**Hand-over after the visit to the router maker**

The customer builds line cards for transport shelves and needs a hot-pluggable 400G coherent CFP2-DCO optical module: eight electrical lanes in, one tunable wavelength on duplex fibre out, and back. They would take 20,000 a year. It is a premium product; reliability comes first, but the hardware cost is still watched.

**Fits into**
- CFP2 cage: body 41.5 wide, 12.4 high, 107.5 mm long, the front 16 mm standing outside. Standard 104-contact plug, 3.3 V.
- Two sprung cage tabs, 4 N each, catch the flanks 68.6 mm from the module's rear edge. They let go when lifted flush with the flanks.
- The host's sprung heat sink presses on one broad face with 15 N. That face must be flat within 0.12 mm.
- Duplex LC leads to IEC 61754-20.

**Targets**
- Outside the cage: at most 47 wide and 19 mm high, and 30 mm forward of the cage face, dust caps included.
- Mass under 120 g.
- At most 30 W, with the case at 0 to 70 °C. The only cooling is the host's heat sink.
- Latched, it holds against a 90 N pull; plugging in puts up to 80 N on the plug.
- Released by one finger, without tools, at under 20 N. The grip then stands a 30 N pull.
- A tug on the front must not release it, the technician must see whether it is locked, and the lead should have to come out first.
- Radiated emissions to CISPR 32 Class A, indoors in a shared shelf.

**Who makes it**
An optical-module assembler with hand benches and bought-in metalwork. There are no curing ovens on the line. Splices sometimes fail, so operators need spare fibre and a housing that opens again.

The designer's answer:

**What the cage and the heat ask for**

The cage fixes the body, so the freedom lies inside it and in the front 16 mm. Three load paths matter: 90 N from the cage tabs into the flanks, 80 N from the plug into the housing, and a finger's pull into the grip. The chips I plan for lose 17 W (DSP), 4 W (optical engine), 3 W (laser) and 1.8 W (core converter), 25.8 W together. All of it must leave through one face.

Positions below are in mm: y from the rear edge, z from the heat-sink face.

**Getting 26 W out of one face**

1. *Two die-cast halves, A380 aluminium, nickel-plated.* Milling from solid starts with a 42.5 x 16.4 x 107.5 envelope, about 202 g of aluminium, for a module of 100 g. More than half would become chips, 20,000 times a year. Casting also gives the posts, pockets and ribs for nothing.

2. *The heat-sink half is a thick floor; the other half carries the parts.* The seam lies low, at z 2 to 4.2, and rises to 7.5 only outside the slider's arms. Latch shoulders, bail pivots, board and ports all sit in the bottom (labelled) shell and keep their places relative to each other.

3. *Chips hang under the board, facing the heat-sink floor.* On the board's other side, the DSP's heat would cross 1 mm of laminate: 0.001 / (0.3 x 0.019²) = 9 K/W, or 157 K. Even if vias cut that tenfold, 16 K would remain.

4. *Soft pads fill the gap.* Pads 1.5 thick are squeezed to 1.1, or 27%. The DSP's pad is 17.5 square at 7 W/m K: 0.0011 / (7 x 0.0175²) x 17 W = 8.7 K. The 3.9 mm floor beneath adds about 2 K. The laser sheds through its own pad into a pedestal of the same shell.

5. *Posts back the chips.* Seven posts and six ledges of the bottom shell stand behind the board, so the pads' pressure does not bow it under the solder balls.

**Forces kept off the solder**

6. *The plug has a rib.* It bears on the front of a groove in the bottom shell: 80 N / (31.6 x 0.7) = 3.6 MPa, where glass-filled PPS bears over 100. The board's joints should be spared.

7. *The cage tabs bear on cast shoulders, not on the latch.* Each shoulder is 0.95 deep after its broken edge. If one tab took all 90 N on only the 2.2 mm above the arm's channel, the pressure would be 43 MPa, well under the casting's yield of about 160.

**A latch worked by a bail**

8. *A slider lifts the tabs and a folding bail drives it.* A flexible pull tab loses: the ports already stand 20 mm forward of the cage, and another 25 mm to grip makes 45 against the 30 allowed. A slider pulled directly loses too, since any tug on the front would release the module.

9. *Slider: half-hard 304 strip, 0.4 thick.* Two arms lie in channels of the flanks. Each has a 45 degree hump whose crest rests at y 67, 1.6 behind the shoulder's face. A 1.7 mm stroke brings it 0.1 past, with its top flush with the flank as drawn.

10. *Bail: 420 strip, 0.8 thick, hardened after bending.* Shut, a paddle on each leg stands 0.2 in front of a tongue of the slider, so a tug on the slider moves it only about 0.3, with the pivots' play. Swung 70 degrees, the paddles' toes push the slider forward and then meet ribs of the top shell. The bail cannot shut while the slider is out, so it shows whether the slider is home.

11. *Finger force.* Two 4 N tabs on 45 degree ramps, with friction of 0.27, ask 14 N, and the two return springs 3.7 N. The toe's lever is at most 3.5 and the bar's 9.8: 18 x 3.5 / 9.8 = 6.4 N. Dimples that click into pits of the shell hold the bail shut and open; I estimate 5.5 to 8 N to free them, still to be tested.

**Ports, fibres and leaks**

12. *A separate zinc receptacle.* LC ports must stay within 4.65 and 4.75 square over 10.4 of depth. Cast into the aluminium shell at 1 degree of draft they would change by 0.36. Zinc at 0.25 degrees changes by 0.09.

13. *A tray for spare fibre.* Its inner radius of 15.3 keeps the coils above 30 across. One lap is 124 long, enough to cut out a failed splice and make another.

14. *A conductive seal.* A silicone bead runs along each side and across the front to a ring round the receptacle. All are squeezed about 20%.

**Making 20,000 sets**

- *Shells:* die-cast with slides for the side pockets, then drilled and tapped. The heat-sink face is skimmed last, so no burr stands on it. Cored walls have 3 degrees of draft.
- *Receptacle:* zinc die-casting with a slide for the ports, which are sized with a punch before plating; stub bores reamed.
- *Slider and bail:* progressive dies. Inside bend radii are one thickness for the slider and one and a half for the bail.
- *Cover:* blanked from 5052 sheet, countersunk, plated.
- *Tray and dust caps:* moulded in polycarbonate and soft TPE.
- *Gaskets:* ring die-cut from sheet, beads pressed in a flat mould.
- *Springs:* coiled from 0.22 stainless wire.
- *Bought:* plug, DSP, engine, converter, laser, ferrule stubs, thermal pads, and screws with locking patches, which need no oven.

**Closing it up**

1. Have plug and chips reflowed onto the board by a board house, as BGAs can't be soldered by hand; test it.
2. Screw the board into the bottom shell. Lay in the laser, fix it with the cover's four screws and solder its flex lead.
3. Press the stubs into the receptacle, slip on the ring and screw the receptacle down.
4. Press in the tray; splice the three fibres beside the shell and coil them.
5. Lay the springs in their pockets and push the slider on from the front. Draw each spring forward with a pick and press the slider's lance in behind it.
6. Put pads and beads on the top shell, close it and drive six screws. Two of them pass through holes in the slider.
7. Spring the bail on and drive its pivot screws.
8. Calibrate, label, and insert the dust caps.

**Against the brief**

- *CFP2 body:* met, 41.5 x 12.4 x 107.5.
- *Hot-pluggable at 3.3 V:* 104 contacts, grounds 0.4 ahead of supply; inrush and 1 A per supply contact to be tested.
- *Outside the cage:* met, 42.5 wide of 47 and about 16.5 high of 19; 26.5 forward of 30 with the caps in.
- *Mass:* met, about 100 g of 120.
- *Power:* about 26 W by the chips' ratings, so expected; to be tested.
- *Case at 70 °C:* the DSP's lid comes to about 81 °C, or 83 with its pad squeezed only 10%; to be tested against its maker's limit.
- *Heat-sink face, 0.12 flat under 15 N:* to be measured.
- *90 N pull:* shoulders pass by calculation; slider, bail and pivots to be tested together.
- *80 N on the plug:* the rib passes by calculation; the soldered joints to be tested.
- *Finger force under 20 N:* expected, to be tested with the detent's drag.
- *Cage tabs lifted flush:* not shown; the tabs press the arms 0.1 inward, so the crests end that much too low. Hump height and stroke are to be reset from the full scatter.
- *30 N on the grip:* I estimate 480 MPa in the bail, against a yield near 1,350; to be tested.
- *Tug on the front:* missed; the tongues stop a tug on the slider, but a pull on the bail's bar itself opens the latch. Before release the bail needs a sprung catch that holds it shut until the same finger presses it; its strength and its room in the head are to be worked out, with the release still under 20 N. The model below still has the bail without this catch.
- *Visible state:* partly met; a shut bail shows that the slider is home, but not that the cage tabs have dropped in. So the fitting guide asks for a tug on the head, gripped above and below behind the shut bail: a locked module stays and a loose one slides forward. The same tug on the bail would open the latch. Whether fingers hold the smooth head well enough to overcome the plug's grip is to be tested in the customer's cage. Even so it is felt, not seen: this stays open until a flag moved by the cage tabs is worked out, or the customer, still to be asked, takes the tug instead.
- *Lead out first:* the open bar stands before the ports' latch side; to be tested with real leads.
- *LC leads:* the ports lie within 4.65 and 4.75 as drawn and plated, but with only 0.005 spare at each end. Casting scatter can exceed that, so the ports must be sized with a punch before plating; castings to be gauged.
- *Emissions:* to be tested.
- *Spare fibre, reopening, no curing ovens:* met. The housing opens once bail and six screws are out. The slider itself comes off only by bending its lances back.
- *Reliability:* not shown; heat cycling and repeated latching to be tested.
- *Cost:* not costed; tooling and bought parts are to be quoted at 20,000 a year.

Weak spots still open: over the scatter of board, package and casting, I estimate that the pads are squeezed 10 to 39%, and the upper end loads the chips more than I like. If that force exceeds their makers' allowance, softer pads must go in. The DSP's rear corner clears the shell by only 0.35; the sideways scatter is to be added up. The seal is a shield and does not keep water out.

design.py (build123d, millimetres) builds the pieces and their assembly, and ends with product, the parts list, where each made piece names the folder of its shop programs. Its other words: bodies: what moves as one, the first standing still; joins: how the copies of a body hold; joints: a tree, each at 0 in the pose drawn; holds_by: the pair that keeps a setting, or hand, or load; loose: taken away before the rest moves; flexible: thin and springy; stops: copies that meet at the end of a range; followers: pushed along until they touch; springs: their two ends; cables: drawn only; order: each copy with the way it comes from, and how far; show: about six seconds of the product at work; stands: false if it is held, hung or bolted down; mounted: what a wall, door or bench holds; set: formed after fitting; pushed: stays until it is moved on; bends: pressed aside as the other moves; part_of: the larger machine; yearly: how many are made in a year; spec: the ratings, loads, sizes and flows of such a product; tools: tool points with their payload. Part 1 of 2:

FILE: design.py
"""400G coherent CFP2-DCO transceiver, lying on its heat-sink face."""
from math import cos, radians, sin, tan

from build123d import *

# Datum of shells, slider, tray, board and plug: x from the middle, y from the lip's tip, z from the heat-sink face.

# CFP2 outline
FLANK, HEIGHT, LENGTH = 20.75, 12.4, 107.5
HEAD_FLANK, HEAD_TOP, HEAD_DROP = 21.25, 14, 2.4
HEAD_Y, COLLAR_Y = 91.5, 95.5
GAP = 0.1  # play between cast faces, and round the slider
DRAFT = 3  # cored walls
CHEEK_DRAFT = 2  # inside of cheeks and skirts
EDGE = 0.3  # broken edges
SIDES = (-1, 1)

# Seam: low along the rear half, high along the slider's arms
SEAM, RIM, SKIRT_TOP, SKIRT_END = 2, 4.2, 7.5, 94.1  # the skirt ends short for the arm's wide bends
REBATE_X = 19.5
LIP_R, LIP_CHAMFER = 1.2, 0.6
RELIEF_D, RELIEF_AT = 2.5, (19, 2.5)
CHEEK_Y, CHEEK_KNEE, CHEEK_TOP_Y, CHEEK_R = 1.3, 4.6, 5, 1
MOUTH_Y = 14.5
STEP_Y, STEP_Z, NOSE_X = 102.5, -1.1, 20.2
WAIST_X = 20.7  # flanks under the slider
FRONT_WALL = 1.3

# Rooms inside
FLOOR, CEILING, WALL_X, NECK_X, NECK_Y = 1.2, 11, 17.8, 16.3, 23.5
BAY_X, BAY_Y, ROOM_END, SIDE_BOSS_X = 17.6, 50.3, 103.2, 15.7
BAY_CORNER, ROOM_CORNER = (13.5, 101), (14.3, 101.3)
BOSS_R, CORNER_R, ROOT_R = 1.9, 0.9, 0.5
BOARD_PADS_Y, BOARD_PAD = (28, 46, 60), (16.4, 3)

# Shield: a bead along each side and across the front meets a ring round the receptacle; both are squeezed 20%
BEAD, BEAD_GROOVE, BEAD_R, RING, RING_GROOVE = (0.6, 0.8), (0.9, 0.64), 1.2, (0.8, 1), (1.2, 0.8)
BEAD_X, BEAD_INSET, RING_Y = 18.55, 14.9, 104.7
BEAD_PATH = [(BEAD_X, 23.6), (BEAD_X, 98), (BEAD_INSET, 98 + BEAD_X - BEAD_INSET), (BEAD_INSET, RING_Y), (7.3, RING_Y)]
SCREW_RELIEF, OPEN_SEAT_Y = 2.2, (61, 97)  # the groove grazes one thread, and is open where its lips would be too thin to cast

# CFP2 latch pockets
NOTCH_Y, SHOULDER_Y, RAMP_Y, POCKET_Y, POCKET_TOP = 64.6, 68.6, 70.4, 75, 9.8
SHOULDER_LEAD = (1.5, 0.8)  # lead-in, long and deep
CHANNEL_X, CHANNEL_TOP = 19, SKIRT_TOP + GAP
POST_Y, POST_H = (99.2, 100.7), 3  # ends behind the bail's paddle
SKIRT_X = 19.7  # inner face

# Slider
STRIP, BAIL_T = 0.4, 0.8
BEND_R = {STRIP: 0.4, BAIL_T: 1.2}  # inside radii, the least that slider and bail bear
BEND = BEND_R[STRIP] + STRIP / 2  # radius of the strip's middle
STROKE, OVERTRAVEL = 1.7, 0.3  # carries the humps' crests past the shoulders
SLIDER_X, SLIDER_FOOT = HEAD_FLANK - STRIP / 2, RIM + GAP
BRIDGE_END, BRIDGE_HOLE, SIDE_END = 105.1, 3.3, 104.4
DECK = HEAD_TOP - STRIP - GAP
ARM_X, ARM_TOP, HUMP_Y, HUMP_X = 19.3, 7.4, 67, 20.8  # at rest the ramp lies behind the shoulder, and the crest within the flank
STOP_TAB, STOP_FOOT = (99.4, 102), 3.4
WINDOW, SPRING_WINDOW = (98.1, 102.9, 6, 8.6), (100.9, 103.2, 10.1, 11.8)
SLIT, LANCE_Y, LANCE_Z = 0.5, (97.7, 99), (9.1, 12)
DRIVE_Y, DRIVE_TOP, TAB_TIP = 104.2, 6, 19.1
TONGUE_TAB, TONGUE_TIP = (98.7, 100.7), 19.25  # the shut bail stands 0.2 before it
GUARD_Z, GUARD_TIP, GUARD_ROOM = (8.9, 11.5), 20.05, (106.6, 12.1)
SPRING_D, SPRING_WIRE, SPRING_FREE, SPRING_X, SPRING_Z, SPRING_SEAT = 1.6, 0.22, 8.6, 19.95, 11.4, 105.6
ARM_JOGGLE_Y, GUARD_Y = (94.85, 94.4), (107, 107.35)
HUMP_RUN = HUMP_X - ARM_X
BRIDGE_PATH = [(0, HEAD_TOP - STRIP / 2), (SLIDER_X, HEAD_TOP - STRIP / 2), (SLIDER_X, LANCE_Z[1])]
ARM_PATH = [(SLIDER_X, COLLAR_Y + 1), (SLIDER_X, ARM_JOGGLE_Y[0]), (ARM_X, ARM_JOGGLE_Y[1]),
            (ARM_X, HUMP_Y + HUMP_RUN), (HUMP_X, HUMP_Y), (ARM_X, HUMP_Y - HUMP_RUN)]
DRIVE_PATH = [(SLIDER_X, DRIVE_Y - 1), (SLIDER_X, DRIVE_Y + STRIP / 2), (TAB_TIP, DRIVE_Y + STRIP / 2)]
GUARD_PATH = [(SLIDER_X, SIDE_END), (SLIDER_X, GUARD_Y[0]), (GUARD_TIP, GUARD_Y[1])]
LANCE_PATH = [(SLIDER_X, LANCE_Z[1] + STRIP), (SLIDER_X, SPRING_Z), (TAB_TIP, SPRING_Z)]
TONGUE_PATH = [(SLIDER_X, LANCE_Z[0]), (SLIDER_X, WINDOW[3] - BEND), (TONGUE_TIP, WINDOW[3] - BEND)]

# Bail, measured from its pivot
PIVOT_Y, PIVOT_Z, PIVOT_D, PIVOT_PLAY = 106.2, 7.8, 1.5, 0.15
BAIL_REACH, BAIL_BACK, HUB_R = 9.8, 1.2, 1.55
LEG_X, HUB_X, JOGGLE_Z = HEAD_FLANK - BAIL_T / 2, CHANNEL_X + BAIL_T / 2, (-4.05, -2.3)
BAIL_PATH = [(0, -BAIL_REACH), (LEG_X, -BAIL_REACH), (LEG_X, JOGGLE_Z[0]), (HUB_X, JOGGLE_Z[1]), (HUB_X, 0)]
SWING = 70  # until the bar stands before the ports
PADDLE_R, PADDLE_THROAT, TOE_R, TOE_Y = 5.3, (-2.75, 0.1), 0.5, DRIVE_Y + STROKE
DIMPLE_AT, DIMPLE_TOP, DIMPLE_H = (-4, 0.25), 1, 0.2  # clicks into a pit of the shell, shut and open
PINCH, END_PLAY = 2, 0.3  # degrees that each leg is bent further than it sits, and its room to spring out
STOP_RIB = (0.6, 3.9)  # takes the toe at the end of the swing

# Screws and their places
M16, M16_CORE, M16_CLEAR, M12, M12_CORE, M12_CLEAR = 1.6, 1.25, 1.8, 1.2, 0.95, 1.3
SCREW_HEAD, PIVOT_HEAD, COUNTERBORE = (2.5, 0.8), (2.1, 0.5), 2.8
T5, T2, RECESS = 1.4, 1, 0.5
CROSS = (1.2, 0.3, 0.4)
LONG, MEDIUM, SHORT, COVER_SCREW, PIVOT_THREAD = 10, 6, 3.5, 3.5, 1.6  # lengths
MID_SCREWS, MID_SEAT = [(-9.6, 75.4), (17.3, 75.4)], 11.3
HEAD_SCREWS, HEAD_SEAT = [(-16.8, 102.2), (16.8, 102.2)], 11.8
REAR_SCREWS, REAR_SEAT = [(-17.8, 21.9), (17.8, 21.9)], 1.1  # driven from the heat-sink face
TRAY_PEGS, PORT_SCREWS, BOARD_SCREW = [(-17.1, 71.3), (17.1, 71.3)], [(-6.1, 94), (6.1, 94)], (0, 59.9)
TAP_DEPTH, HEAD_TAP, HEAD_DRILL, PIVOT_TAP, PIVOT_DRILL = 3.6, 3.1, 3.8, 4.1, 4.6
PIVOT_SEAT, PIVOT_FIT = 2, 0.03  # the shoulder stands in a reamed seat, which takes the bending off the thread

# Cover and the laser under it
COVER_AT, COVER, COVER_T, COVER_PITCH = (7.8, 75.4), (15.3, 21.7), 0.8, (13.3, 17.3)
COVER_R, COVER_EAR, COVER_NOTCH, COVER_GAP, COVER_SINK = 1, 1.45, (1.1, 2.6), 0.15, 2.2
COVER_HOLES = [(i * COVER_PITCH[0] / 2, j * COVER_PITCH[1] / 2) for i in SIDES for j in SIDES]
COVER_SCREWS = [(COVER_AT[0] + x, COVER_AT[1] + y) for x, y in COVER_HOLES]
LEDGE_Z, LASER_WINDOW, LASER_NEST = 10.4, (9, 15), 0.6
LASER_PLATE, LASER_BOX_X, LASER_NECK, LASER_SNOUT, LASER_FLEX = (12.6, 21.4, 1.9), (-5.8, 3.8), 2.8, (1.4, 2), (7, 4, 0.2)
PEDESTAL, PEDESTAL_AT = (10, 17), (COVER_AT[0] + sum(LASER_BOX_X) / 2, 77.5)  # leads the laser's heat to the heat-sink face

# Labels, blank
LABEL_Y, LABEL_RECESS, LABEL, LABEL_T = 37.4, (39.2, 17.2, 1.5), (38.2, 16.2, 1), 0.1
WARNING_Y, WARNING = 100.5, (8.2, 8.2, 0.5)

# Board and what is soldered to it
BOARD_Z, BOARD_T, BOARD_X, BOARD_NECK, BOARD_Y = 7.8, 1, 17.3, (15.9, 24.4), (18, 64)
BOARD_TOP = BOARD_Z + BOARD_T
CHIP_H, PAD_T, PAD_GAP, PAD_RIM, PAD_R = 2.8, 1.5, 1.1, 1.5, 0.5
LID_Z = BOARD_Z - CHIP_H
PAD_Z, PAD_POCKET, PAD_POCKET_Y = LID_Z - PAD_GAP, (34, 30, 3), 38.3  # seat of the thermal pads
DSP, DSP_AT = (19, 19), (7, 33.5)
ENGINE, ENGINE_AT = (13, 18), (-10, 41.5)
CONVERTER, CONVERTER_AT = (9, 9), (12, 48)
BOARD_POST_R, POST_SPREAD = 1.2, 6  # posts back each chip against its thermal pad
BOARD_POSTS = [*[(DSP_AT[0] + i * POST_SPREAD, DSP_AT[1] + j * POST_SPREAD) for i in SIDES for j in SIDES],
               *[(ENGINE_AT[0], ENGINE_AT[1] + j * POST_SPREAD) for j in SIDES], (CONVERTER_AT[0] - POST_SPREAD, CONVERTER_AT[1])]

# CFP2 plug: two rows of 52 contacts at 0.6; grounds mate first, then supply, control and data
PINS, PITCH, CONTACT, TAIL_Y = 52, 0.6, (0.35, 0.25), 20.4
PLUG_X, PLUG_Z = 15.8, BOARD_Z + BOARD_T / 2
TONGUE_Y, TONGUE_T, PLUG_Y, PLUG_T = 6.5, 1.4, (11.2, 17.9), 2.8
PLUG_RIB_Y, PLUG_RIB = (15.7, 16.7), 0.7
PLUG_DIMPLES, PLUG_DIMPLE, PLUG_DIMPLE_PITCH, PLUG_DIMPLE_Y = 7, (2.9, 1.8, 0.2), 4.1, 13.2
CONTACT_Y = {"G": 7.1, "V": 7.5, "C": 8.1, "D": 8.5}
PINOUT = "GDDGDDGGVVVVGGCCCCCCCCGCCDDCCGCCCCCCCCGGVVVVGGDDGDDG" + "GDD" * 17 + "G"  # spare and clock pins count as data

# LC duplex receptacle (IEC 61754-20), measured from the mouth of its ports and their axes
LC_Y, LC_Z, LC_PITCH, LC_DRAFT = 111.6, 8.55, 6.25, 0.5
LC_PORT, PORT_DRAFT = 4.71, 0.25  # plated, a port lies within 4.65 and 4.75 from mouth to floor
LC_WIDTH, LC_TOP, LC_BOTTOM, LC_LENGTH = 12.8, 3.15, -5.15, 13.3
LC_TAIL, LC_TAIL_Y, LC_SEAT = (15.6, 1.5), 92.3 - LC_Y, LC_Z + LC_TOP  # screwed flat on the bottom shell
LC_CATCH, LC_DEPTH, LC_EARS, LC_EAR_Z, LC_LEVER, LC_LEVER_Z, LC_WINDOW = 1.5, 10.4, 4.4, -3.35, 2.4, -4.4, 3.8
PORTS = [-LC_PITCH / 2, LC_PITCH / 2]
STUB_Y = LC_Y - LC_CATCH - 9.9  # optical reference plane
STUB_NOSE, STUB_FLANGE, STUB_BODY, STUB_TAIL, FERRULE = (2.9, 3), (4, 1), (3.02, 1.9), (1.8, 2.3), 1.25
STUB_BORE = 3  # reamed; the stub is pressed in from the front, down to its flange

# Dust caps, which stay in the ports until a lead is plugged in
CAP_Y, CAP_LENGTH, CAP_D, CAP_FLARE, CAP_MOUTH = 101.6, 16.4, (4.3, 4.55), (5.5, 2, 1), 2.6
CAP_WEB, CAP_SQUEEZE = (7, 8), 0.15

# Fibre tray: two half circles and two straights, in which no fibre bends under 30 across
TRAY_X, TRAY_Y, TRAY_R, TRAY_T, TRAY_Z = -0.9, (67, 81.6), 15.3, 1, (1.6, 4.6)
TRAY_FINGER, TRAY_EAR, TRAY_PEG = (2, 2.5), (17.85, 2.4), (1.3, 3)
TRAY_FOOT, EAR_Z = FLOOR + GAP, RIM + GAP
COIL_R, LAPS, FIBRE = 15.15, 2, 0.25
SNOUT = (TRAY_X + COIL_R, COVER_AT[1] - LASER_PLATE[1] / 2 + LASER_NECK + LASER_SNOUT[1], 5.8)

CUT, KEEP = Mode.SUBTRACT, Mode.INTERSECT
UP = (Align.CENTER, Align.CENTER, Align.MIN)
DOWN = (Align.CENTER, Align.CENTER, Align.MAX)


def outline(*points, mode=Mode.ADD):
    """A polygon through points in the sketch's own coordinates, in either order."""
    area = sum(a[0] * b[1] - a[1] * b[0] for a, b in zip(points, points[1:] + points[:1]))
    return Polygon(*(points if area > 0 else points[::-1]), align=None, mode=mode)


def span(u0, u1, v0, v1, mode=Mode.ADD):
    """A rectangle between two pairs of coordinates."""
    return outline((u0, v0), (u1, v0), (u1, v1), (u0, v1), mode=mode)


def block(x0, x1, y0, y1, z0, z1, mode=Mode.ADD):
    """A box between three pairs of coordinates."""
    with Locations(((x0 + x1) / 2, (y0 + y1) / 2, (z0 + z1) / 2)):
        return Box(abs(x1 - x0), abs(y1 - y0), abs(z1 - z0), mode=mode)


def bent(path, thick, radius=None):
    """The section of a strip that is bent along this middle line."""
    with BuildSketch() as section:
        with BuildLine():
            FilletPolyline(*path, radius=radius or BEND_R[thick] + thick / 2)
        trace(line_width=thick)
    return section.sketch


def bore(places, z, d, depth, align=DOWN):
    with Locations(*[(x, y, z) for x, y in places]):
        Cylinder(d / 2, depth, align=align, mode=CUT)


def plug_gateway(top, play=0):
    """The drafted opening in the rear wall that plug and saddle fill, in x and z."""
    foot, head = [PLUG_X + play + (PLUG_Z + PLUG_T / 2 - z) * tan(radians(DRAFT)) for z in (RIM, top)]
    with BuildSketch() as gateway:
        outline((-foot, RIM), (foot, RIM), (head, top), (-head, top))
    return gateway.sketch


def room_plan(wall, rear, corner):
    """The room inside a shell, round the bosses of the shell screws."""
    (x, y), screw_y = corner, MID_SCREWS[1][1]
    with BuildSketch() as plan:
        outline((0, rear), (wall, rear), (wall, y + x - wall), (x, y), (x, ROOM_END), (0, ROOM_END))
        mirror(about=Plane.YZ)
        span(SIDE_BOSS_X, wall, screw_y - BOSS_R, screw_y + BOSS_R, CUT)
        fillet(vertices().filter_by_position(Axis.Y, rear + 1, LENGTH), CORNER_R)
        with Locations(MID_SCREWS[0]):
            Circle(BOSS_R, mode=CUT)
    return plan.sketch


def ring_groove():
    width, depth = RING_GROOVE
    block(-LC_WIDTH / 2 - depth, LC_WIDTH / 2 + depth, RING_Y - width / 2, RING_Y + width / 2, LC_Z + LC_BOTTOM - depth, LC_SEAT + depth, CUT)


def dimple(x, swing=0, grow=0):
    """The detent's cone, which points inward from a face at x; measured from the pivot."""
    top, high = DIMPLE_TOP / 2 + grow, DIMPLE_H + grow
    with BuildPart() as cone:
        with Locations(Plane.YZ.offset(x).location * Pos(*DIMPLE_AT)):
            Cone(top, top + high, high, align=DOWN)
    return cone.part.rotate(Axis.X, swing)

def make_top_shell(stock=0):
    """The heat-sink half. With stock it is the casting, before it is milled and drilled."""
    with BuildPart() as shell:
        with BuildSketch(Plane.YZ):
            outline((0, -stock), (HEAD_Y, -stock), (HEAD_Y, -HEAD_DROP), (STEP_Y, -HEAD_DROP), (STEP_Y, STEP_Z),
                    (LENGTH, STEP_Z), (LENGTH, RIM), (LIP_CHAMFER, RIM), (0, RIM - LIP_CHAMFER))
            if stock:
                span(BOARD_Y[0] + 1.5, SHOULDER_Y, RIM, RIM + stock)
        extrude(amount=HEAD_FLANK, both=True)
        with BuildSketch():
            span(-FLANK, FLANK, 0, HEAD_Y)
            fillet(vertices().group_by(Axis.Y)[0], LIP_R)
            span(-HEAD_FLANK, HEAD_FLANK, HEAD_Y, PIVOT_Y - BAIL_BACK)
            span(-NOSE_X, NOSE_X, HEAD_Y, LENGTH)
        extrude(amount=HEIGHT, both=True, mode=KEEP)
        chamfer([e for e in edges().filter_by(Axis.Y).filter_by_position(Axis.Z, STEP_Z, STEP_Z) if abs(e.center().X) < FLANK], 2 * EDGE)

        # Rebates for the other shell's walls and apron, and the lower ramps of the latch pockets
        with BuildSketch(Plane.XY.offset(SEAM - GAP)):
            outline((FLANK, CHEEK_Y - GAP), (REBATE_X, CHEEK_Y - GAP), (REBATE_X, RAMP_Y), (FLANK, POCKET_Y))
            span(LC_WIDTH / 2, CHANNEL_X + GAP, LENGTH - FRONT_WALL - GAP, LENGTH)
            span(CHANNEL_X - EDGE, CHANNEL_X + GAP, TOE_Y, LENGTH)
            with Locations(RELIEF_AT):
                Circle(RELIEF_D / 2)
            mirror(about=Plane.YZ)
        extrude(amount=RIM, mode=CUT)

        # Skirts over the slider's arms, guide posts, stop notches, and room for the bail's joggles and paddles
        for s in SIDES:
            lean = (SKIRT_TOP - RIM) * tan(radians(CHEEK_DRAFT))
            with BuildSketch(Plane.XZ.offset(-POCKET_Y)):
                outline((s * SKIRT_X, RIM), (s * FLANK, RIM), (s * FLANK, SKIRT_TOP), (s * (SKIRT_X + lean), SKIRT_TOP))
            extrude(amount=POCKET_Y - SKIRT_END)
            block(s * FLANK, s * HEAD_FLANK, HEAD_Y, SKIRT_END, RIM, SKIRT_TOP)
            block(s * (CHANNEL_X + 2 * GAP), s * WAIST_X, *POST_Y, RIM, RIM + POST_H)
            for x, y in (WAIST_X, STOP_TAB[0] - OVERTRAVEL), (NOSE_X, STOP_TAB[1]):
                block(s * x, s * HEAD_FLANK, y, STOP_TAB[1] + STROKE + OVERTRAVEL, STOP_FOOT - 2 * GAP, RIM, CUT)
            for x, z in (CHANNEL_X - EDGE, STOP_RIB[1]), (CHANNEL_X + GAP + STOP_RIB[0], STOP_FOOT):
                block(s * x, s * HEAD_FLANK, PIVOT_Y - BAIL_BACK, LENGTH, z, RIM, CUT)
            with BuildSketch(Plane.YZ.offset(s * NOSE_X)):
                with Locations((PIVOT_Y, PIVOT_Z)):
                    Circle(PADDLE_R + 2 * GAP)
                span(HEAD_Y, TOE_Y, 0, PIVOT_Z, KEEP)
            extrude(amount=NOSE_X - CHANNEL_X + EDGE, dir=(-s, 0, 0), mode=CUT)

        # The bead's groove
        with BuildSketch(Plane.XY.offset(RIM - BEAD_GROOVE[1])):
            add(bent([(BEAD_X, BEAD_PATH[0][1] - EDGE), *BEAD_PATH[1:-1], (0, RING_Y)], BEAD_GROOVE[0], BEAD_R))
            span(BEAD_X, FLANK, BEAD_PATH[0][1] - EDGE, SHOULDER_Y)
            span(BAY_X - 1, BEAD_X, *OPEN_SEAT_Y)
            mirror(about=Plane.YZ)
            span(SIDE_BOSS_X, BEAD_X - BEAD_GROOVE[0] / 2, MID_SCREWS[1][1] - BOSS_R, MID_SCREWS[1][1] + BOSS_R, CUT)
            with Locations(MID_SCREWS[1]):
                Circle(SCREW_RELIEF / 2)
        extrude(amount=BEAD_GROOVE[1] + stock, dir=(0, 0, 1), mode=CUT)

        # Cored for the fibre tray, round the laser's pedestal; behind that the floor is the chips' heat spreader
        with BuildSketch(Plane.XY.offset(RIM + stock)):
            add(room_plan(BAY_X, BAY_Y, BAY_CORNER))
            fillet(vertices().group_by(Axis.Y)[0], BAY_X + TRAY_X)
            with Locations(PEDESTAL_AT):
                RectangleRounded(*PEDESTAL, CORNER_R, mode=CUT)
        cored = extrude(amount=FLOOR - RIM - stock, taper=DRAFT, mode=Mode.PRIVATE)
        add(cored.fillet(ROOT_R, cored.edges().group_by(Axis.Z)[0]), mode=CUT)

        # Seats of the thermal pads: the pedestal's top, and a milled pocket under the chips
        with BuildSketch(Plane.XY.offset(PAD_Z)):
            with Locations(PEDESTAL_AT):
                Rectangle(PEDESTAL[0] + 2 * EDGE, PEDESTAL[1] + 2 * EDGE)
            if not stock:
                with Locations((0, PAD_POCKET_Y)):
                    RectangleRounded(*PAD_POCKET)
        extrude(amount=RIM - PAD_Z, mode=CUT)

        # Saddles of plug and receptacle, grooved for rib and ring
        seat = PLUG_Z - PLUG_T / 2 - GAP / 2
        with BuildSketch(Plane.XZ.offset(-MOUTH_Y)):
            add(plug_gateway(seat))
        extrude(amount=PLUG_Y[1] - MOUTH_Y, dir=(0, 1, 0))
        block(-WALL_X, WALL_X, PLUG_RIB_Y[0] - GAP, PLUG_RIB_Y[1] + GAP / 2, seat - PLUG_RIB - GAP, seat, CUT)
        block(-LC_WIDTH / 2 - GAP, LC_WIDTH / 2 + GAP, STUB_Y, LENGTH, LC_Z + LC_BOTTOM - GAP / 2, RIM, CUT)
        ring_groove()

        if not stock:
            bore(REAR_SCREWS, RIM, M16_CLEAR, RIM)
            bore(REAR_SCREWS, REAR_SEAT, COUNTERBORE, REAR_SEAT)
            bore(MID_SCREWS, RIM, M16, RIM)
            bore(HEAD_SCREWS, RIM, M16, HEAD_TAP)
            bore(HEAD_SCREWS, RIM, M16_CORE, HEAD_DRILL)
    return shell.part

def cover_outline(grow=0):
    with BuildSketch() as plan:
        RectangleRounded(COVER[0] + 2 * grow, COVER[1] + 2 * grow, COVER_R + grow)
        with GridLocations(*COVER_PITCH, 2, 2):
            Circle(COVER_EAR + grow)
        with Locations((-COVER[0] / 2, 0)):
            RectangleRounded(2 * (COVER_NOTCH[0] - grow), COVER_NOTCH[1] - 2 * grow, 0.5 - grow, mode=CUT)
    return plan.sketch


def laser_outline(grow=0):
    with BuildSketch() as plan:
        Rectangle(LASER_PLATE[0] + 2 * grow, LASER_PLATE[1] + 2 * grow)
        with Locations(*COVER_HOLES):
            Circle(M12 + grow)
    return plan.sketch


def make_bottom_shell(drilled=True):
    """The labelled half, which carries board, laser, ports and latch."""
    apron, wall = LENGTH - FRONT_WALL, REBATE_X + GAP
    with BuildPart() as shell:
        with BuildSketch(Plane.YZ):
            outline((CHEEK_Y, SEAM), (SHOULDER_Y, SEAM), (SHOULDER_Y, RIM), (apron, RIM), (apron, SEAM), (LENGTH, SEAM),
                    (LENGTH, DECK), (HEAD_Y, DECK), (HEAD_Y, HEIGHT), (CHEEK_TOP_Y, HEIGHT), (CHEEK_Y, CHEEK_KNEE))
            fillet([v for v in vertices() if abs(v.X - CHEEK_TOP_Y) < GAP], CHEEK_R)
        extrude(amount=FLANK, both=True)
        chamfer(edges().filter_by(Axis.Y).filter_by_position(Axis.Z, HEIGHT, HEIGHT), EDGE)
        chamfer(edges().filter_by(Axis.Y).filter_by_position(Axis.Z, DECK, DECK), 2 * EDGE)
        with BuildSketch(Plane.XZ.offset(-HEAD_Y)):
            span(-HEAD_FLANK, HEAD_FLANK, CHANNEL_TOP, HEAD_TOP)
            chamfer(vertices().group_by(Axis.Y)[-1], EDGE / 2)
        extrude(amount=HEAD_Y - COLLAR_Y)

        # The mouth between the cheeks, with its lead-in, and the room for the other shell's rim
        block(-wall, wall, 0, SHOULDER_Y, SEAM, RIM, CUT)
        with BuildSketch(Plane.XY.offset(RIM)):
            span(-wall, wall, -2, MOUTH_Y + EDGE)
        extrude(amount=HEIGHT - RIM, taper=CHEEK_DRAFT, mode=CUT)
        with BuildSketch(Plane.XY.offset(HEIGHT)):
            span(-wall, wall, -2, MOUTH_Y + EDGE)
        extrude(amount=-2 * EDGE, taper=45, mode=CUT)

        # The room inside, and what stands in it
        with BuildSketch(Plane.XY.offset(RIM)):
            add(room_plan(WALL_X, NECK_Y, ROOM_CORNER))
            span(-NECK_X, NECK_X, PLUG_Y[1], NECK_Y)
            fillet(vertices().filter_by_position(Axis.Y, NECK_Y, NECK_Y).filter_by_position(Axis.X, -NECK_X, NECK_X), ROOT_R)
            fillet([v for v in vertices() if v.Y < NECK_Y - 1 or v.Y < NECK_Y + 1 and abs(v.X) > WALL_X - GAP], CORNER_R)
        cored = extrude(amount=CEILING - RIM, taper=DRAFT, mode=Mode.PRIVATE)
        add(cored.fillet(ROOT_R, cored.edges().group_by(Axis.Z)[-1]), mode=CUT)
        with BuildSketch(Plane.XY.offset(BOARD_TOP)):
            with Locations(BOARD_SCREW):
                Circle(BOSS_R)
            with Locations(*BOARD_POSTS):
                Circle(BOARD_POST_R)
            for s in SIDES:
                for y in BOARD_PADS_Y:
                    span(s * BOARD_PAD[0], s * WALL_X, y - BOARD_PAD[1] / 2, y + BOARD_PAD[1] / 2)
        extrude(amount=CEILING - BOARD_TOP, taper=-DRAFT)
        peg_y, ear = TRAY_PEGS[0][1], TRAY_EAR[1] / 2 + 2 * GAP
        for s in SIDES:
            with BuildSketch(Plane.XY.offset(EAR_Z + TRAY_T)):
                span(s * (SIDE_BOSS_X + 2 * GAP), s * WALL_X, peg_y - ear, MID_SCREWS[1][1])
            extrude(amount=CEILING - EAR_Z - TRAY_T, taper=-DRAFT)
            block(s * BAY_X, s * (TRAY_EAR[0] + 1.5 * GAP), peg_y - ear, peg_y + ear, RIM, EAR_Z + TRAY_T, CUT)

        # Seats of plug and receptacle, grooved for rib and ring; the rib bears on its groove's front
        seat, half = PLUG_Z + PLUG_T / 2, PLUG_X + GAP
        with BuildSketch(Plane.XZ.offset(-PLUG_Y[0])):
            add(plug_gateway(seat, GAP))
        extrude(amount=PLUG_Y[0] - PLUG_Y[1] - 1, mode=CUT)
        block(-half, half, PLUG_RIB_Y[0] - GAP / 2, PLUG_RIB_Y[1], seat, seat + PLUG_RIB + GAP, CUT)
        block(-LC_WIDTH / 2 - GAP, LC_WIDTH / 2 + GAP, LC_Y - LC_LENGTH, LENGTH, SEAM, LC_SEAT, CUT)
        block(-LC_TAIL[0] / 2 - EDGE, LC_TAIL[0] / 2 + EDGE, LC_Y + LC_TAIL_Y - 2 * GAP, STUB_Y, CEILING, LC_SEAT, CUT)
        ring_groove()

        for s in SIDES:
            # Latch pocket: a slot before the shoulder, a ramp, a lead-in, and a broken edge over which the lifted tab slides
            block(s * REBATE_X, s * FLANK, SHOULDER_Y, RAMP_Y, RIM, HEIGHT, CUT)
            with BuildSketch(Plane.XY.offset(RIM)):
                outline((s * REBATE_X, RAMP_Y), (s * FLANK, RAMP_Y), (s * FLANK, POCKET_Y))
            extrude(amount=POCKET_TOP - RIM, mode=CUT)
            with BuildSketch(Plane.YZ.offset(s * REBATE_X)):
                outline((SHOULDER_Y - SHOULDER_LEAD[0], HEIGHT), (SHOULDER_Y, HEIGHT), (SHOULDER_Y, HEIGHT - SHOULDER_LEAD[1]))
            extrude(amount=s * 2, mode=CUT)
            with BuildSketch(Plane.XY.offset(SEAM)):
                outline((s * FLANK, SHOULDER_Y - EDGE), (s * FLANK, SHOULDER_Y), (s * (FLANK - EDGE), SHOULDER_Y))
            extrude(amount=HEIGHT - SEAM, mode=CUT)
            block(s * WAIST_X, s * FLANK, COLLAR_Y, LENGTH, SEAM, DECK, CUT)
            # Channel of the arm; recesses of paddle and guard; a closed pocket for the spring, with room for the lance to swing in
            with BuildSketch(Plane.YZ.offset(s * CHANNEL_X)):
                span(NOTCH_Y, LENGTH, RIM, CHANNEL_TOP)
                fillet(vertices().group_by(Axis.X)[0].sort_by(Axis.Y)[-1], ROOT_R)
                span(apron, LENGTH, SEAM, RIM)
                span(LANCE_Y[0] - EDGE, LENGTH, RIM, PIVOT_Z + HUB_R + 1.5 * GAP)
                y, roof = GUARD_ROOM
                outline((y, RIM), (LENGTH, RIM), (LENGTH, roof + EDGE), (LENGTH - EDGE, roof), (y, roof))
                span(SPRING_SEAT - SPRING_FREE - GAP, SPRING_SEAT, SPRING_Z - SPRING_D / 2 - GAP, SPRING_Z + SPRING_D / 2 + GAP)
                span(LANCE_Y[0] - EDGE, LANCE_Y[1] + EDGE, RIM, SPRING_Z)
            extrude(amount=s * 3, mode=CUT)
            block(s * (SPRING_X + GAP), s * FLANK, LANCE_Y[1], SPRING_SEAT, RIM, SPRING_Z, CUT)
        for swing in 0, SWING:
            pit = Pos(0, PIVOT_Y, PIVOT_Z) * dimple(CHANNEL_X, swing, GAP / 4)
            add([pit, pit.mirror(Plane.YZ)], mode=CUT)

        # Label recess; the cover's recess, with a window to the laser's test pads, and a ledge in which the laser nests
        with BuildSketch(Plane.XY.offset(HEIGHT)):
            with Locations((0, LABEL_Y)):
                RectangleRounded(*LABEL_RECESS)
        extrude(amount=-1.5 * LABEL_T, mode=CUT)
        with BuildSketch(Plane.XY.offset(LEDGE_Z - LASER_NEST)):
            with Locations(COVER_AT):
                RectangleRounded(2 * (WALL_X - COVER_AT[0]), COVER[1] + 2, COVER_R)
        extrude(amount=CEILING - LEDGE_Z + LASER_NEST)
        with BuildSketch(Plane.XY.offset(LEDGE_Z)):
            with Locations(COVER_AT):
                add(laser_outline(GAP))
        extrude(amount=-LASER_NEST, mode=CUT)
        with BuildSketch(Plane.XY.offset(HEIGHT)):
            with Locations(COVER_AT):
                add(cover_outline(COVER_GAP))
        extrude(amount=-COVER_T, mode=CUT)
        with BuildSketch(Plane.XY.offset(HEIGHT)):
            with Locations(COVER_AT):
                RectangleRounded(*LASER_WINDOW, COVER_R)
        extrude(amount=LEDGE_Z - HEIGHT, mode=CUT)

        if drilled:
            bore(MID_SCREWS + HEAD_SCREWS, HEAD_TOP, M16_CLEAR, HEIGHT)
            bore(MID_SCREWS, MID_SEAT, COUNTERBORE, HEIGHT, UP)
            bore(HEAD_SCREWS, HEAD_SEAT, COUNTERBORE, HEIGHT, UP)
            bore(COVER_SCREWS, HEIGHT, M12_CLEAR, HEIGHT - LEDGE_Z)
            bore(TRAY_PEGS + REAR_SCREWS, RIM, M16_CORE, HEIGHT, UP)
            bore(REAR_SCREWS, RIM, M16, TAP_DEPTH, UP)
            bore([BOARD_SCREW], BOARD_TOP, M16_CORE, HEIGHT, UP)
            bore([BOARD_SCREW], BOARD_TOP, M16, HEIGHT - BOARD_TOP - 0.5, UP)
            bore(PORT_SCREWS, LC_SEAT, M16, HEIGHT, UP)
            with Locations(*[Location((s * CHANNEL_X, PIVOT_Y, PIVOT_Z), (0, s * 90, 0)) for s in SIDES]):
                Cylinder(PIVOT_D / 2, PIVOT_SEAT, align=DOWN, mode=CUT)
                Cylinder(M12 / 2, PIVOT_TAP, align=DOWN, mode=CUT)
                Cylinder(M12_CORE / 2, PIVOT_DRILL, align=DOWN, mode=CUT)
    return shell.part


def make_cover():
    with BuildPart() as cover:
        with BuildSketch():
            add(cover_outline())
        extrude(amount=COVER_T)
        with Locations(*[(x, y, COVER_T) for x, y in COVER_HOLES]):
            CounterSinkHole(M12_CLEAR / 2, COVER_SINK / 2, counter_sink_angle=90)
    return cover.part


def slider_side():
    """A side plate of the slider in y and z, without its bent tabs."""
    drive, guard, top = DRIVE_Y + STRIP / 2 - BEND, GUARD_Y[0] - BEND, HEAD_TOP - STRIP / 2 - BEND
    with BuildSketch() as side:
        outline((COLLAR_Y, top), (COLLAR_Y, SLIDER_FOOT), (drive, SLIDER_FOOT), (drive, DRIVE_TOP), (SIDE_END, DRIVE_TOP),
                (SIDE_END, GUARD_Z[0]), (guard, GUARD_Z[0]), (guard, GUARD_Z[1]), (BRIDGE_END, GUARD_Z[1]), (BRIDGE_END, top))
        span(*STOP_TAB, STOP_FOOT, SLIDER_FOOT)
        span(STOP_TAB[1], STOP_TAB[1] + SLIT, SLIDER_FOOT, SLIDER_FOOT + STRIP, CUT)
        span(drive - STRIP / 2, SIDE_END, DRIVE_TOP, DRIVE_TOP + SLIT, CUT)
        for window, radius in (WINDOW, STRIP / 2), (SPRING_WINDOW, 0.6), ((LANCE_Y[0] - SLIT, LANCE_Y[1] + SLIT, *LANCE_Z), STRIP / 2):
            with Locations((sum(window[:2]) / 2, sum(window[2:]) / 2)):
                RectangleRounded(window[1] - window[0], window[3] - window[2], radius, mode=CUT)
    return side.sketch

def make_slider(lances=True):
    with BuildPart() as slider:
        with BuildSketch(Plane.XZ.offset(-COLLAR_Y)):
            add(bent(BRIDGE_PATH, STRIP))
        extrude(amount=COLLAR_Y - BRIDGE_END, dir=(0, -1, 0))
        bore(HEAD_SCREWS, HEAD_TOP, BRIDGE_HOLE, STRIP)
        with BuildSketch(Plane.YZ.offset(HEAD_FLANK)):
            add(slider_side())
        extrude(amount=-STRIP)
        # The arm with its hump, the tab that the bail pushes, and the guard
        for path, (low, high) in (ARM_PATH, (SLIDER_FOOT, ARM_TOP)), (DRIVE_PATH, (SLIDER_FOOT, DRIVE_TOP)), (GUARD_PATH, GUARD_Z):
            with BuildSketch(Plane.XY.offset(low)):
                add(bent(path, STRIP))
            extrude(amount=high - low, dir=(0, 0, 1))
        # The tongue that the shut bail blocks, and the lance that the spring bears on
        for path, (rear, front) in [(TONGUE_PATH, TONGUE_TAB)] + [(LANCE_PATH, LANCE_Y)] * lances:
            with BuildSketch(Plane.XZ.offset(-rear)):
                add(bent(path, STRIP))
            extrude(amount=front - rear, dir=(0, 1, 0))
        mirror(about=Plane.YZ)
    return slider.part


def bail_hub():
    """The eye and its paddle in y and z. Shut, the tip blocks the slider; the toe draws it, and stands upright at the end of the swing."""
    y, z = PADDLE_THROAT
    toe = [(u, (u * cos(radians(SWING)) + PIVOT_Y - TOE_Y) / sin(radians(SWING))) for u in (y, -PADDLE_R)]
    with BuildSketch() as hub:
        outline((0, z), (y, z), *toe, (-PADDLE_R, HUB_R), (0, HUB_R))
        Circle(PADDLE_R, mode=KEEP)
        fillet([vertices().sort_by_distance(corner)[0] for corner in (toe[0], (-PADDLE_R, HUB_R))], TOE_R)
        Circle(HUB_R)
        Circle((PIVOT_D + PIVOT_PLAY) / 2, mode=CUT)
    return hub.sketch


def make_bail():
    with BuildPart() as bail:
        with BuildSketch(Plane.XZ.offset(BAIL_BACK)):
            add(bent(BAIL_PATH, BAIL_T))
        extrude(amount=BAIL_BACK + HUB_R, dir=(0, 1, 0))
        with BuildSketch(Plane.YZ):
            Circle((PIVOT_D + PIVOT_PLAY) / 2)
        extrude(amount=HEAD_FLANK, mode=CUT)
        with BuildSketch(Plane.YZ.offset(CHANNEL_X)):
            add(bail_hub())
        extrude(amount=BAIL_T, dir=(1, 0, 0))
        add(dimple(CHANNEL_X))
        add(dimple(CHANNEL_X + BAIL_T), mode=CUT)
        mirror(about=Plane.YZ)
    return bail.part


def make_spring():
    with BuildPart() as spring:
        with BuildSketch():
            Circle(SPRING_D / 2)
            Circle(SPRING_D / 2 - SPRING_WIRE, mode=CUT)
        extrude(amount=SPRING_SEAT - LANCE_Y[1])
    return spring.part


def make_receptacle(reamed=True):
    half, grow = LC_WIDTH / 2, LC_DEPTH * tan(radians(PORT_DRAFT))
    with BuildPart() as body:
        with BuildSketch(Plane.XY.offset(LC_TOP)):
            span(-half, half, -LC_LENGTH, 0)
        extrude(amount=LC_BOTTOM - LC_TOP, taper=LC_DRAFT)
        with BuildSketch(Plane.XY.offset(LC_TOP)):
            span(-LC_TAIL[0] / 2, LC_TAIL[0] / 2, LC_TAIL_Y, 1.5 - LC_LENGTH)
            fillet(vertices(), CORNER_R)
            with Locations(*[(x, y - LC_Y) for x, y in PORT_SCREWS]):
                Circle(M16_CLEAR / 2, mode=CUT)
        extrude(amount=-LC_TAIL[1])
        # Ports with a way for the latch's ears; a slot for its lever; windows whose front walls are the catches
        with BuildSketch(Plane.XZ):
            with Locations(*[(x, 0) for x in PORTS]):
                Rectangle(LC_PORT + grow, LC_PORT + grow)
                span(-LC_EARS / 2 - grow, LC_EARS / 2 + grow, LC_EAR_Z, 0)
        extrude(amount=LC_DEPTH, taper=PORT_DRAFT, mode=CUT)
        for x in PORTS:
            block(x - LC_LEVER / 2, x + LC_LEVER / 2, -LC_CATCH, 0, LC_LEVER_Z, 0, CUT)
            block(x - LC_EARS / 2, x + LC_EARS / 2, -LC_CATCH - LC_WINDOW, -LC_CATCH, LC_BOTTOM, 0, CUT)
        # Seats of the stubs' flanges, and their bores
        with Locations(*[Location((x, -LC_DEPTH, 0), (90, 0, 0)) for x in PORTS]):
            Cylinder(STUB_FLANGE[0] / 2 + GAP, STUB_FLANGE[1], align=UP, mode=CUT)
            if reamed:
                Cylinder(STUB_BORE / 2, LC_LENGTH - LC_DEPTH, align=UP, mode=CUT)
    return body.part


def make_stub():
    """Ferrule stub in its split sleeve and steel barrel; the ferrule ends at z = 0, in the plane of the flange's seat."""
    with BuildPart() as stub:
        z = front = STUB_NOSE[1] + STUB_FLANGE[1]
        for d, length in STUB_NOSE, STUB_FLANGE, STUB_BODY, STUB_TAIL:
            with Locations((0, 0, z)):
                Cylinder(d / 2, length, align=DOWN)
            z -= length
        bore([(0, 0)], 0, FERRULE, front, UP)
    return stub.part


def make_port_gasket():
    """The ring round the receptacle, at its free size."""
    width, height = LC_WIDTH - GAP, LC_TOP - LC_BOTTOM
    with BuildPart() as gasket:
        with BuildSketch():
            RectangleRounded(LC_WIDTH + 2 * RING[1], height + 2 * RING[1], ROOT_R)
            Rectangle(width, height, mode=CUT)
        extrude(amount=RING[0])
    return gasket.part


def make_bead():
    """The seam gasket at its free height; turned over, it fits the other side."""
    with BuildPart() as bead:
        with BuildSketch():
            add(bent(BEAD_PATH, BEAD[0], BEAD_R))
        extrude(amount=BEAD[1] / 2, both=True)
    return bead.part


def make_dust_cap():
    """Its bore grips the stub's barrel."""
    flare, cone, band = CAP_FLARE
    grip, mouth, lean = STUB_NOSE[0] / 2 - CAP_SQUEEZE, CAP_MOUTH / 2, 0.08
    with BuildPart() as cap:
        with BuildSketch(Plane.XZ):
            outline((grip + lean, EDGE), (grip + EDGE, 0), (CAP_D[0] / 2, 0), (CAP_D[1] / 2, CAP_LENGTH - cone - band), (flare / 2, CAP_LENGTH - band),
                    (flare / 2 - 0.01, CAP_LENGTH - EDGE), (flare / 2 - EDGE, CAP_LENGTH), (mouth + lean, CAP_LENGTH), (mouth, CAP_WEB[1]), (0, CAP_WEB[1]),
                    (0, CAP_WEB[0]), (grip, CAP_WEB[0]))
        revolve(axis=Axis.Z)
    return cap.part


def tray_fingers(first, count, grow=0):
    """Fingers a quarter turn apart, on both ends of the tray."""
    reach, width = TRAY_FINGER
    with BuildSketch() as fingers:
        for y, turn in zip(TRAY_Y, (180, 0)):
            with Locations((TRAY_X, y)), PolarLocations(TRAY_R, count, turn + first, 90 * count):
                span(-reach - grow, TRAY_T / 2, -width / 2 - grow, width / 2 + grow)
    return fingers.sketch

def make_tray():
    """An open ring; the fibres are tucked behind fingers on its two faces by turns. The lower ones are its feet."""
    with BuildPart() as tray:
        with BuildSketch(Plane.XY.offset(TRAY_Z[0])):
            with Locations((TRAY_X, sum(TRAY_Y) / 2)):
                for radius, mode in (TRAY_R + TRAY_T, Mode.ADD), (TRAY_R, CUT):
                    SlotCenterToCenter(TRAY_Y[1] - TRAY_Y[0], 2 * radius, rotation=90, mode=mode)
        extrude(amount=TRAY_Z[1] - TRAY_Z[0])
        for z, first, count in (TRAY_FOOT, 0, 3), (TRAY_Z[1] - TRAY_T, 45, 2):
            with BuildSketch(Plane.XY.offset(z)):
                add(tray_fingers(first, count))
            extrude(amount=TRAY_T)
        # Ears, whose pegs are pressed into the bottom shell
        for s, (x, y) in zip(SIDES, TRAY_PEGS):
            block(TRAY_X + s * TRAY_R, s * TRAY_EAR[0], y - TRAY_EAR[1] / 2, y + TRAY_EAR[1] / 2, EAR_Z, EAR_Z + TRAY_T)
            with Locations((x, y, EAR_Z + TRAY_T)):
                Cylinder(TRAY_PEG[0] / 2, TRAY_PEG[1], align=UP)
        chamfer(edges().group_by(Axis.Z)[-1], 2 * GAP)
    return tray.part


def make_board():
    with BuildPart() as board:
        with BuildSketch():
            span(-BOARD_NECK[0], BOARD_NECK[0], *BOARD_Y)
            span(-BOARD_X, BOARD_X, BOARD_NECK[1], BOARD_Y[1])
            fillet(vertices(), 0.6)
            with Locations(BOARD_SCREW):
                Circle(M16_CLEAR / 2, mode=CUT)
        extrude(amount=BOARD_T)
    return board.part


def pin_x(n):
    """Pins 1 to 52 face the labelled side; 53 to 104 run back along the other."""
    return ((PINS + 1) / 2 - min(n, 2 * PINS + 1 - n)) * PITCH


def make_contacts():
    with BuildPart() as contacts:
        for row, z in (range(1, PINS + 1), BOARD_TOP), (range(PINS + 1, 2 * PINS + 1), BOARD_Z - CONTACT[1]):
            with BuildSketch(Plane.XY.offset(z)):
                for n in row:
                    span(pin_x(n) - CONTACT[0] / 2, pin_x(n) + CONTACT[0] / 2, CONTACT_Y[PINOUT[n - 1]], TAIL_Y)
            extrude(amount=CONTACT[1])
    return contacts.part


def make_plug():
    with BuildPart() as plug:
        with BuildSketch(Plane.YZ):
            with Locations((0, PLUG_Z)):
                span(TONGUE_Y, PLUG_Y[0], -TONGUE_T / 2, TONGUE_T / 2)
                span(*PLUG_Y, -PLUG_T / 2, PLUG_T / 2)
                span(*PLUG_RIB_Y, -PLUG_T / 2 - PLUG_RIB, PLUG_T / 2 + PLUG_RIB)
            chamfer(vertices().group_by(Axis.X)[0], EDGE)
        extrude(amount=PLUG_X, both=True)
        with Locations((0, PLUG_DIMPLE_Y, PLUG_Z + PLUG_T / 2)):
            with GridLocations(PLUG_DIMPLE_PITCH, 0, PLUG_DIMPLES, 1):
                Box(*PLUG_DIMPLE, align=DOWN, mode=CUT)
        add(make_contacts(), mode=CUT)
    return plug.part


def make_chip(size):
    """A lidded package that hangs under the board."""
    with BuildPart() as chip:
        Box(*size, 1.2, align=DOWN)
        Box(size[0] - 1, size[1] - 1, CHIP_H, align=DOWN)
    return chip.part


def make_laser():
    """Sealed laser on its carrier, with a flex tail and its fibre's outlet at one side; z = 0 bears on the shell's ledge."""
    half, (x, y, z) = LASER_PLATE[1] / 2, Vector(SNOUT) - Vector(*COVER_AT, LEDGE_Z)
    with BuildPart() as laser:
        with BuildSketch():
            add(laser_outline())
        extrude(amount=-LASER_PLATE[2])
        bore(COVER_HOLES, 0, M12, LASER_PLATE[2])
        with BuildSketch(Plane.XY.offset(-LASER_PLATE[2])):
            span(*LASER_BOX_X, -half, half)
            span(0, x + 1, -half, LASER_NECK - half)
        extrude(amount=LID_Z - LEDGE_Z + LASER_PLATE[2])
        with Locations(Location((x, y, z), (90, 0, 0))):
            Cylinder(LASER_SNOUT[0] / 2, LASER_SNOUT[1], align=UP)
        with Locations((sum(LASER_BOX_X) / 2, 0.5 - half - LASER_FLEX[1] / 2, BOARD_Z - LEDGE_Z)):
            Box(*LASER_FLEX, align=DOWN)
    return laser.part


def make_sheet(width, length, radius, thick):
    with BuildPart() as sheet:
        with BuildSketch():
            RectangleRounded(width, length, radius)
        extrude(amount=thick)
    return sheet.part


def make_pad(size):
    """Thermal pad at its free thickness; it is squeezed by about a quarter."""
    return make_sheet(size[0] - PAD_RIM, size[1] - PAD_RIM, PAD_R, PAD_T)


def make_screw(length):
    with BuildPart() as screw:
        Cylinder(SCREW_HEAD[0] / 2, SCREW_HEAD[1], align=UP)
        chamfer(edges().sort_by(Axis.Z)[-1], 0.15)
        Cylinder(M16 / 2, length, align=DOWN)
        with BuildSketch(Plane.XY.offset(SCREW_HEAD[1])):
            RegularPolygon(T5 / 2, 6)
        extrude(amount=-RECESS, mode=CUT)
    return screw.part


def make_cover_screw():
    """z = 0 is the cover's face."""
    with BuildPart() as screw:
        with BuildSketch(Plane.XZ):
            outline((0, -GAP / 2), (COVER_SINK / 2 - 0.15, -GAP / 2), (COVER_SINK / 2 - 0.15, -0.15),
                    (M12 / 2, (M12 - COVER_SINK) / 2), (M12 / 2, -COVER_SCREW), (0, -COVER_SCREW))
        revolve(axis=Axis.Z)
        with BuildSketch():
            RegularPolygon(T2 / 2, 6)
        extrude(amount=-RECESS, mode=CUT)
    return screw.part


def make_pivot_screw():
    shoulder, head = PIVOT_SEAT + BAIL_T + END_PLAY, PIVOT_HEAD[1]
    with BuildPart() as screw:
        Cylinder(M12 / 2, PIVOT_THREAD, align=DOWN)
        Cylinder((PIVOT_D - PIVOT_FIT) / 2, shoulder, align=UP)
        with Locations((0, 0, shoulder)):
            Cylinder(PIVOT_HEAD[0] / 2, head, align=UP)
        chamfer(edges().sort_by(Axis.Z)[-1], GAP)
        with Locations((0, 0, shoulder + head)), PolarLocations(0, 2, 0, 180):
            Box(*CROSS, align=DOWN, mode=CUT)
    return screw.part


def point(x, y, z):
    """From the module's datum to the floor, on which the head stands."""
    return [x, y, z + HEAD_DROP]


def at(x=0, y=0, z=0, turn=(0, 0, 0)):
    return Location(point(x, y, z), turn)


FORWARD, FLIPPED = (-90, 0, 0), (180, 0, 0)

if __name__ == "__main__":
    long_screw, medium_screw, short_screw = make_screw(LONG), make_screw(MEDIUM), make_screw(SHORT)
    cover_screw, pivot_screw, spring = make_cover_screw(), make_pivot_screw(), make_spring()
    stub, dust_cap, bead = make_stub(), make_dust_cap(), make_bead()
    assembly = Compound(children=[
        at() * make_bottom_shell(),  # Bottom shell-1
        at() * make_top_shell(),  # Top shell-1
        at(*COVER_AT, HEIGHT - COVER_T) * make_cover(),  # Cover-1
        at() * make_slider(),  # Slider-1
        at(0, PIVOT_Y, PIVOT_Z) * make_bail(),  # Bail-1
        *[at(s * SPRING_X, LANCE_Y[1], SPRING_Z, FORWARD) * spring for s in SIDES],  # Return spring
        at(0, LC_Y, LC_Z) * make_receptacle(),  # LC receptacle-1
        at(0, RING_Y + RING[0] / 2, LC_Z + (LC_TOP + LC_BOTTOM) / 2, (90, 0, 0)) * make_port_gasket(),  # Port gasket-1
        *[at(x, STUB_Y, LC_Z, FORWARD) * stub for x in PORTS],  # Ferrule stub
        *[at(x, CAP_Y, LC_Z, FORWARD) * dust_cap for x in PORTS],  # Dust cap
        at(z=BOARD_Z) * make_board(),  # Board-1
        at() * make_plug(),  # Plug-1
        at() * make_contacts(),  # Plug contacts-1
        at(*DSP_AT, BOARD_Z) * make_chip(DSP),  # DSP-1
        at(*ENGINE_AT, BOARD_Z) * make_chip(ENGINE),  # Optical engine-1
        at(*CONVERTER_AT, BOARD_Z) * make_chip(CONVERTER),  # Core converter-1
        at(*COVER_AT, LEDGE_Z) * make_laser(),  # Laser-1
        at(*DSP_AT, PAD_Z) * make_pad(DSP),  # DSP pad-1
        at(*ENGINE_AT, PAD_Z) * make_pad(ENGINE),  # Engine pad-1
        at(*CONVERTER_AT, PAD_Z) * make_pad(CONVERTER),  # Converter pad-1
        at(*PEDESTAL_AT, PAD_Z) * make_pad(PEDESTAL),  # Laser pad-1
        at() * make_tray(),  # Fibre tray-1
        *[at(z=RIM - BEAD_GROOVE[1] + BEAD[1] / 2, turn=(0, turn, 0)) * bead for turn in (180, 0)],  # Seam gasket
        at(0, LABEL_Y, HEIGHT - 1.5 * LABEL_T) * make_sheet(*LABEL, LABEL_T),  # Label-1
        at(0, WARNING_Y, HEAD_TOP) * make_sheet(*WARNING, LABEL_T),  # Warning label-1
        *[at(x, y, MID_SEAT) * long_screw for x, y in MID_SCREWS],  # Shell screw
        *[at(x, y, HEAD_SEAT) * long_screw for x, y in HEAD_SCREWS],  # Shell screw
        *[at(x, y, REAR_SEAT, FLIPPED) * medium_screw for x, y in REAR_SCREWS],  # Rear screw
        at(*BOARD_SCREW, BOARD_Z, FLIPPED) * short_screw,  # Inner screw
        *[at(x, y, LC_SEAT - LC_TAIL[1], FLIPPED) * short_screw for x, y in PORT_SCREWS],  # Inner screw
        *[at(x, y, HEIGHT) * cover_screw for x, y in COVER_SCREWS],  # Cover screw
        *[at(s * (CHANNEL_X - PIVOT_SEAT), PIVOT_Y, PIVOT_Z, (0, s * 90, 0)) * pivot_screw for s in SIDES],  # Pivot screw
    ])


def thread(d, start, end, male=True):
    return {"male": male, "d": d, "pitch": {M16: 0.35, M12: 0.25}[d], "from": start, "to": end}


def screw(name, d, length, start=0):
    return {"bought": f"{name}, with locking patch", "material": "stainless steel 304", "finish": "stainless steel",
            "threads": [thread(d, [0, 0, -start], [0, 0, -length])]}


def gap_pad(size):
    return {"bought": f"thermal pad, soft ceramic-filled silicone 7 W/mK, {size[0] - PAD_RIM} x {size[1] - PAD_RIM} x {PAD_T}",
            "material": "silicone", "finish": "grey rubber"}


def copies(name, *numbers):
    return [f"{name}-{n}" for n in numbers]


def put(names, way, travel=15):
    return {"put": names, "from": way, "travel": travel}


ABOVE, BELOW, FRONT, REAR = [0, 0, 1], [0, 0, -1], [0, 1, 0], [0, -1, 0]
PLUG = "CFP2 plug connector, 104 contacts at 0.6, straddle mount"
SHIELD = {"material": "silicone", "finish": "dark grey rubber"}  # filled with nickel and graphite
PADS = ["DSP pad-1", "Engine pad-1", "Converter pad-1", "Laser pad-1"]
WATTS = {"DSP": 17, "Optical engine": 4, "Core converter": 1.8, "Laser": 3}

ENGINE_FACE, ENGINE_Z, RISE_END = ENGINE_AT[1] + ENGINE[1] / 2 - 0.5, LID_Z + 1, 59
STUB_END = STUB_Y - STUB_BODY[1] - STUB_TAIL[1]

def fibre(colour, start, heading, level, offset):
    """A bend-insensitive fibre: an S-bend into the tray, spare laps with its recoated splice on a straight, and an S-bend up to the engine."""
    (rear, front), x = TRAY_Y, ENGINE_AT[0] + offset
    laps = [(TRAY_X + s * COIL_R, y, level) for s, y in ((-1, rear), (1, rear), (1, front), (-1, front))] * (LAPS + 1)
    places = [Vector(p) for p in (start, *laps[2 if heading == FRONT else 4:], (x, RISE_END, ENGINE_Z), (x, ENGINE_FACE, ENGINE_Z))]
    through = [(places[0], Vector(heading))]
    for a, b in zip(places, places[1:]):
        if (a.X, a.Z) == (b.X, b.Z):
            through.append((b, through[-1][1]))
            continue
        for end, steps in [(b, 6)] if a.Y == b.Y else [((a + b) / 2, 2), (b, 2)]:
            arc = Edge.make_tangent_arc(*through[-1], end)
            through += [(arc @ (n / steps), arc % (n / steps)) for n in range(1, steps + 1)]
    return {"d": FIBRE, "finish": f"{colour} plastic", "through": [["frame", point(*p), list(way)] for p, way in through]}


product = {
    "name": "400G coherent CFP2-DCO transceiver",
    "yearly": 20000,
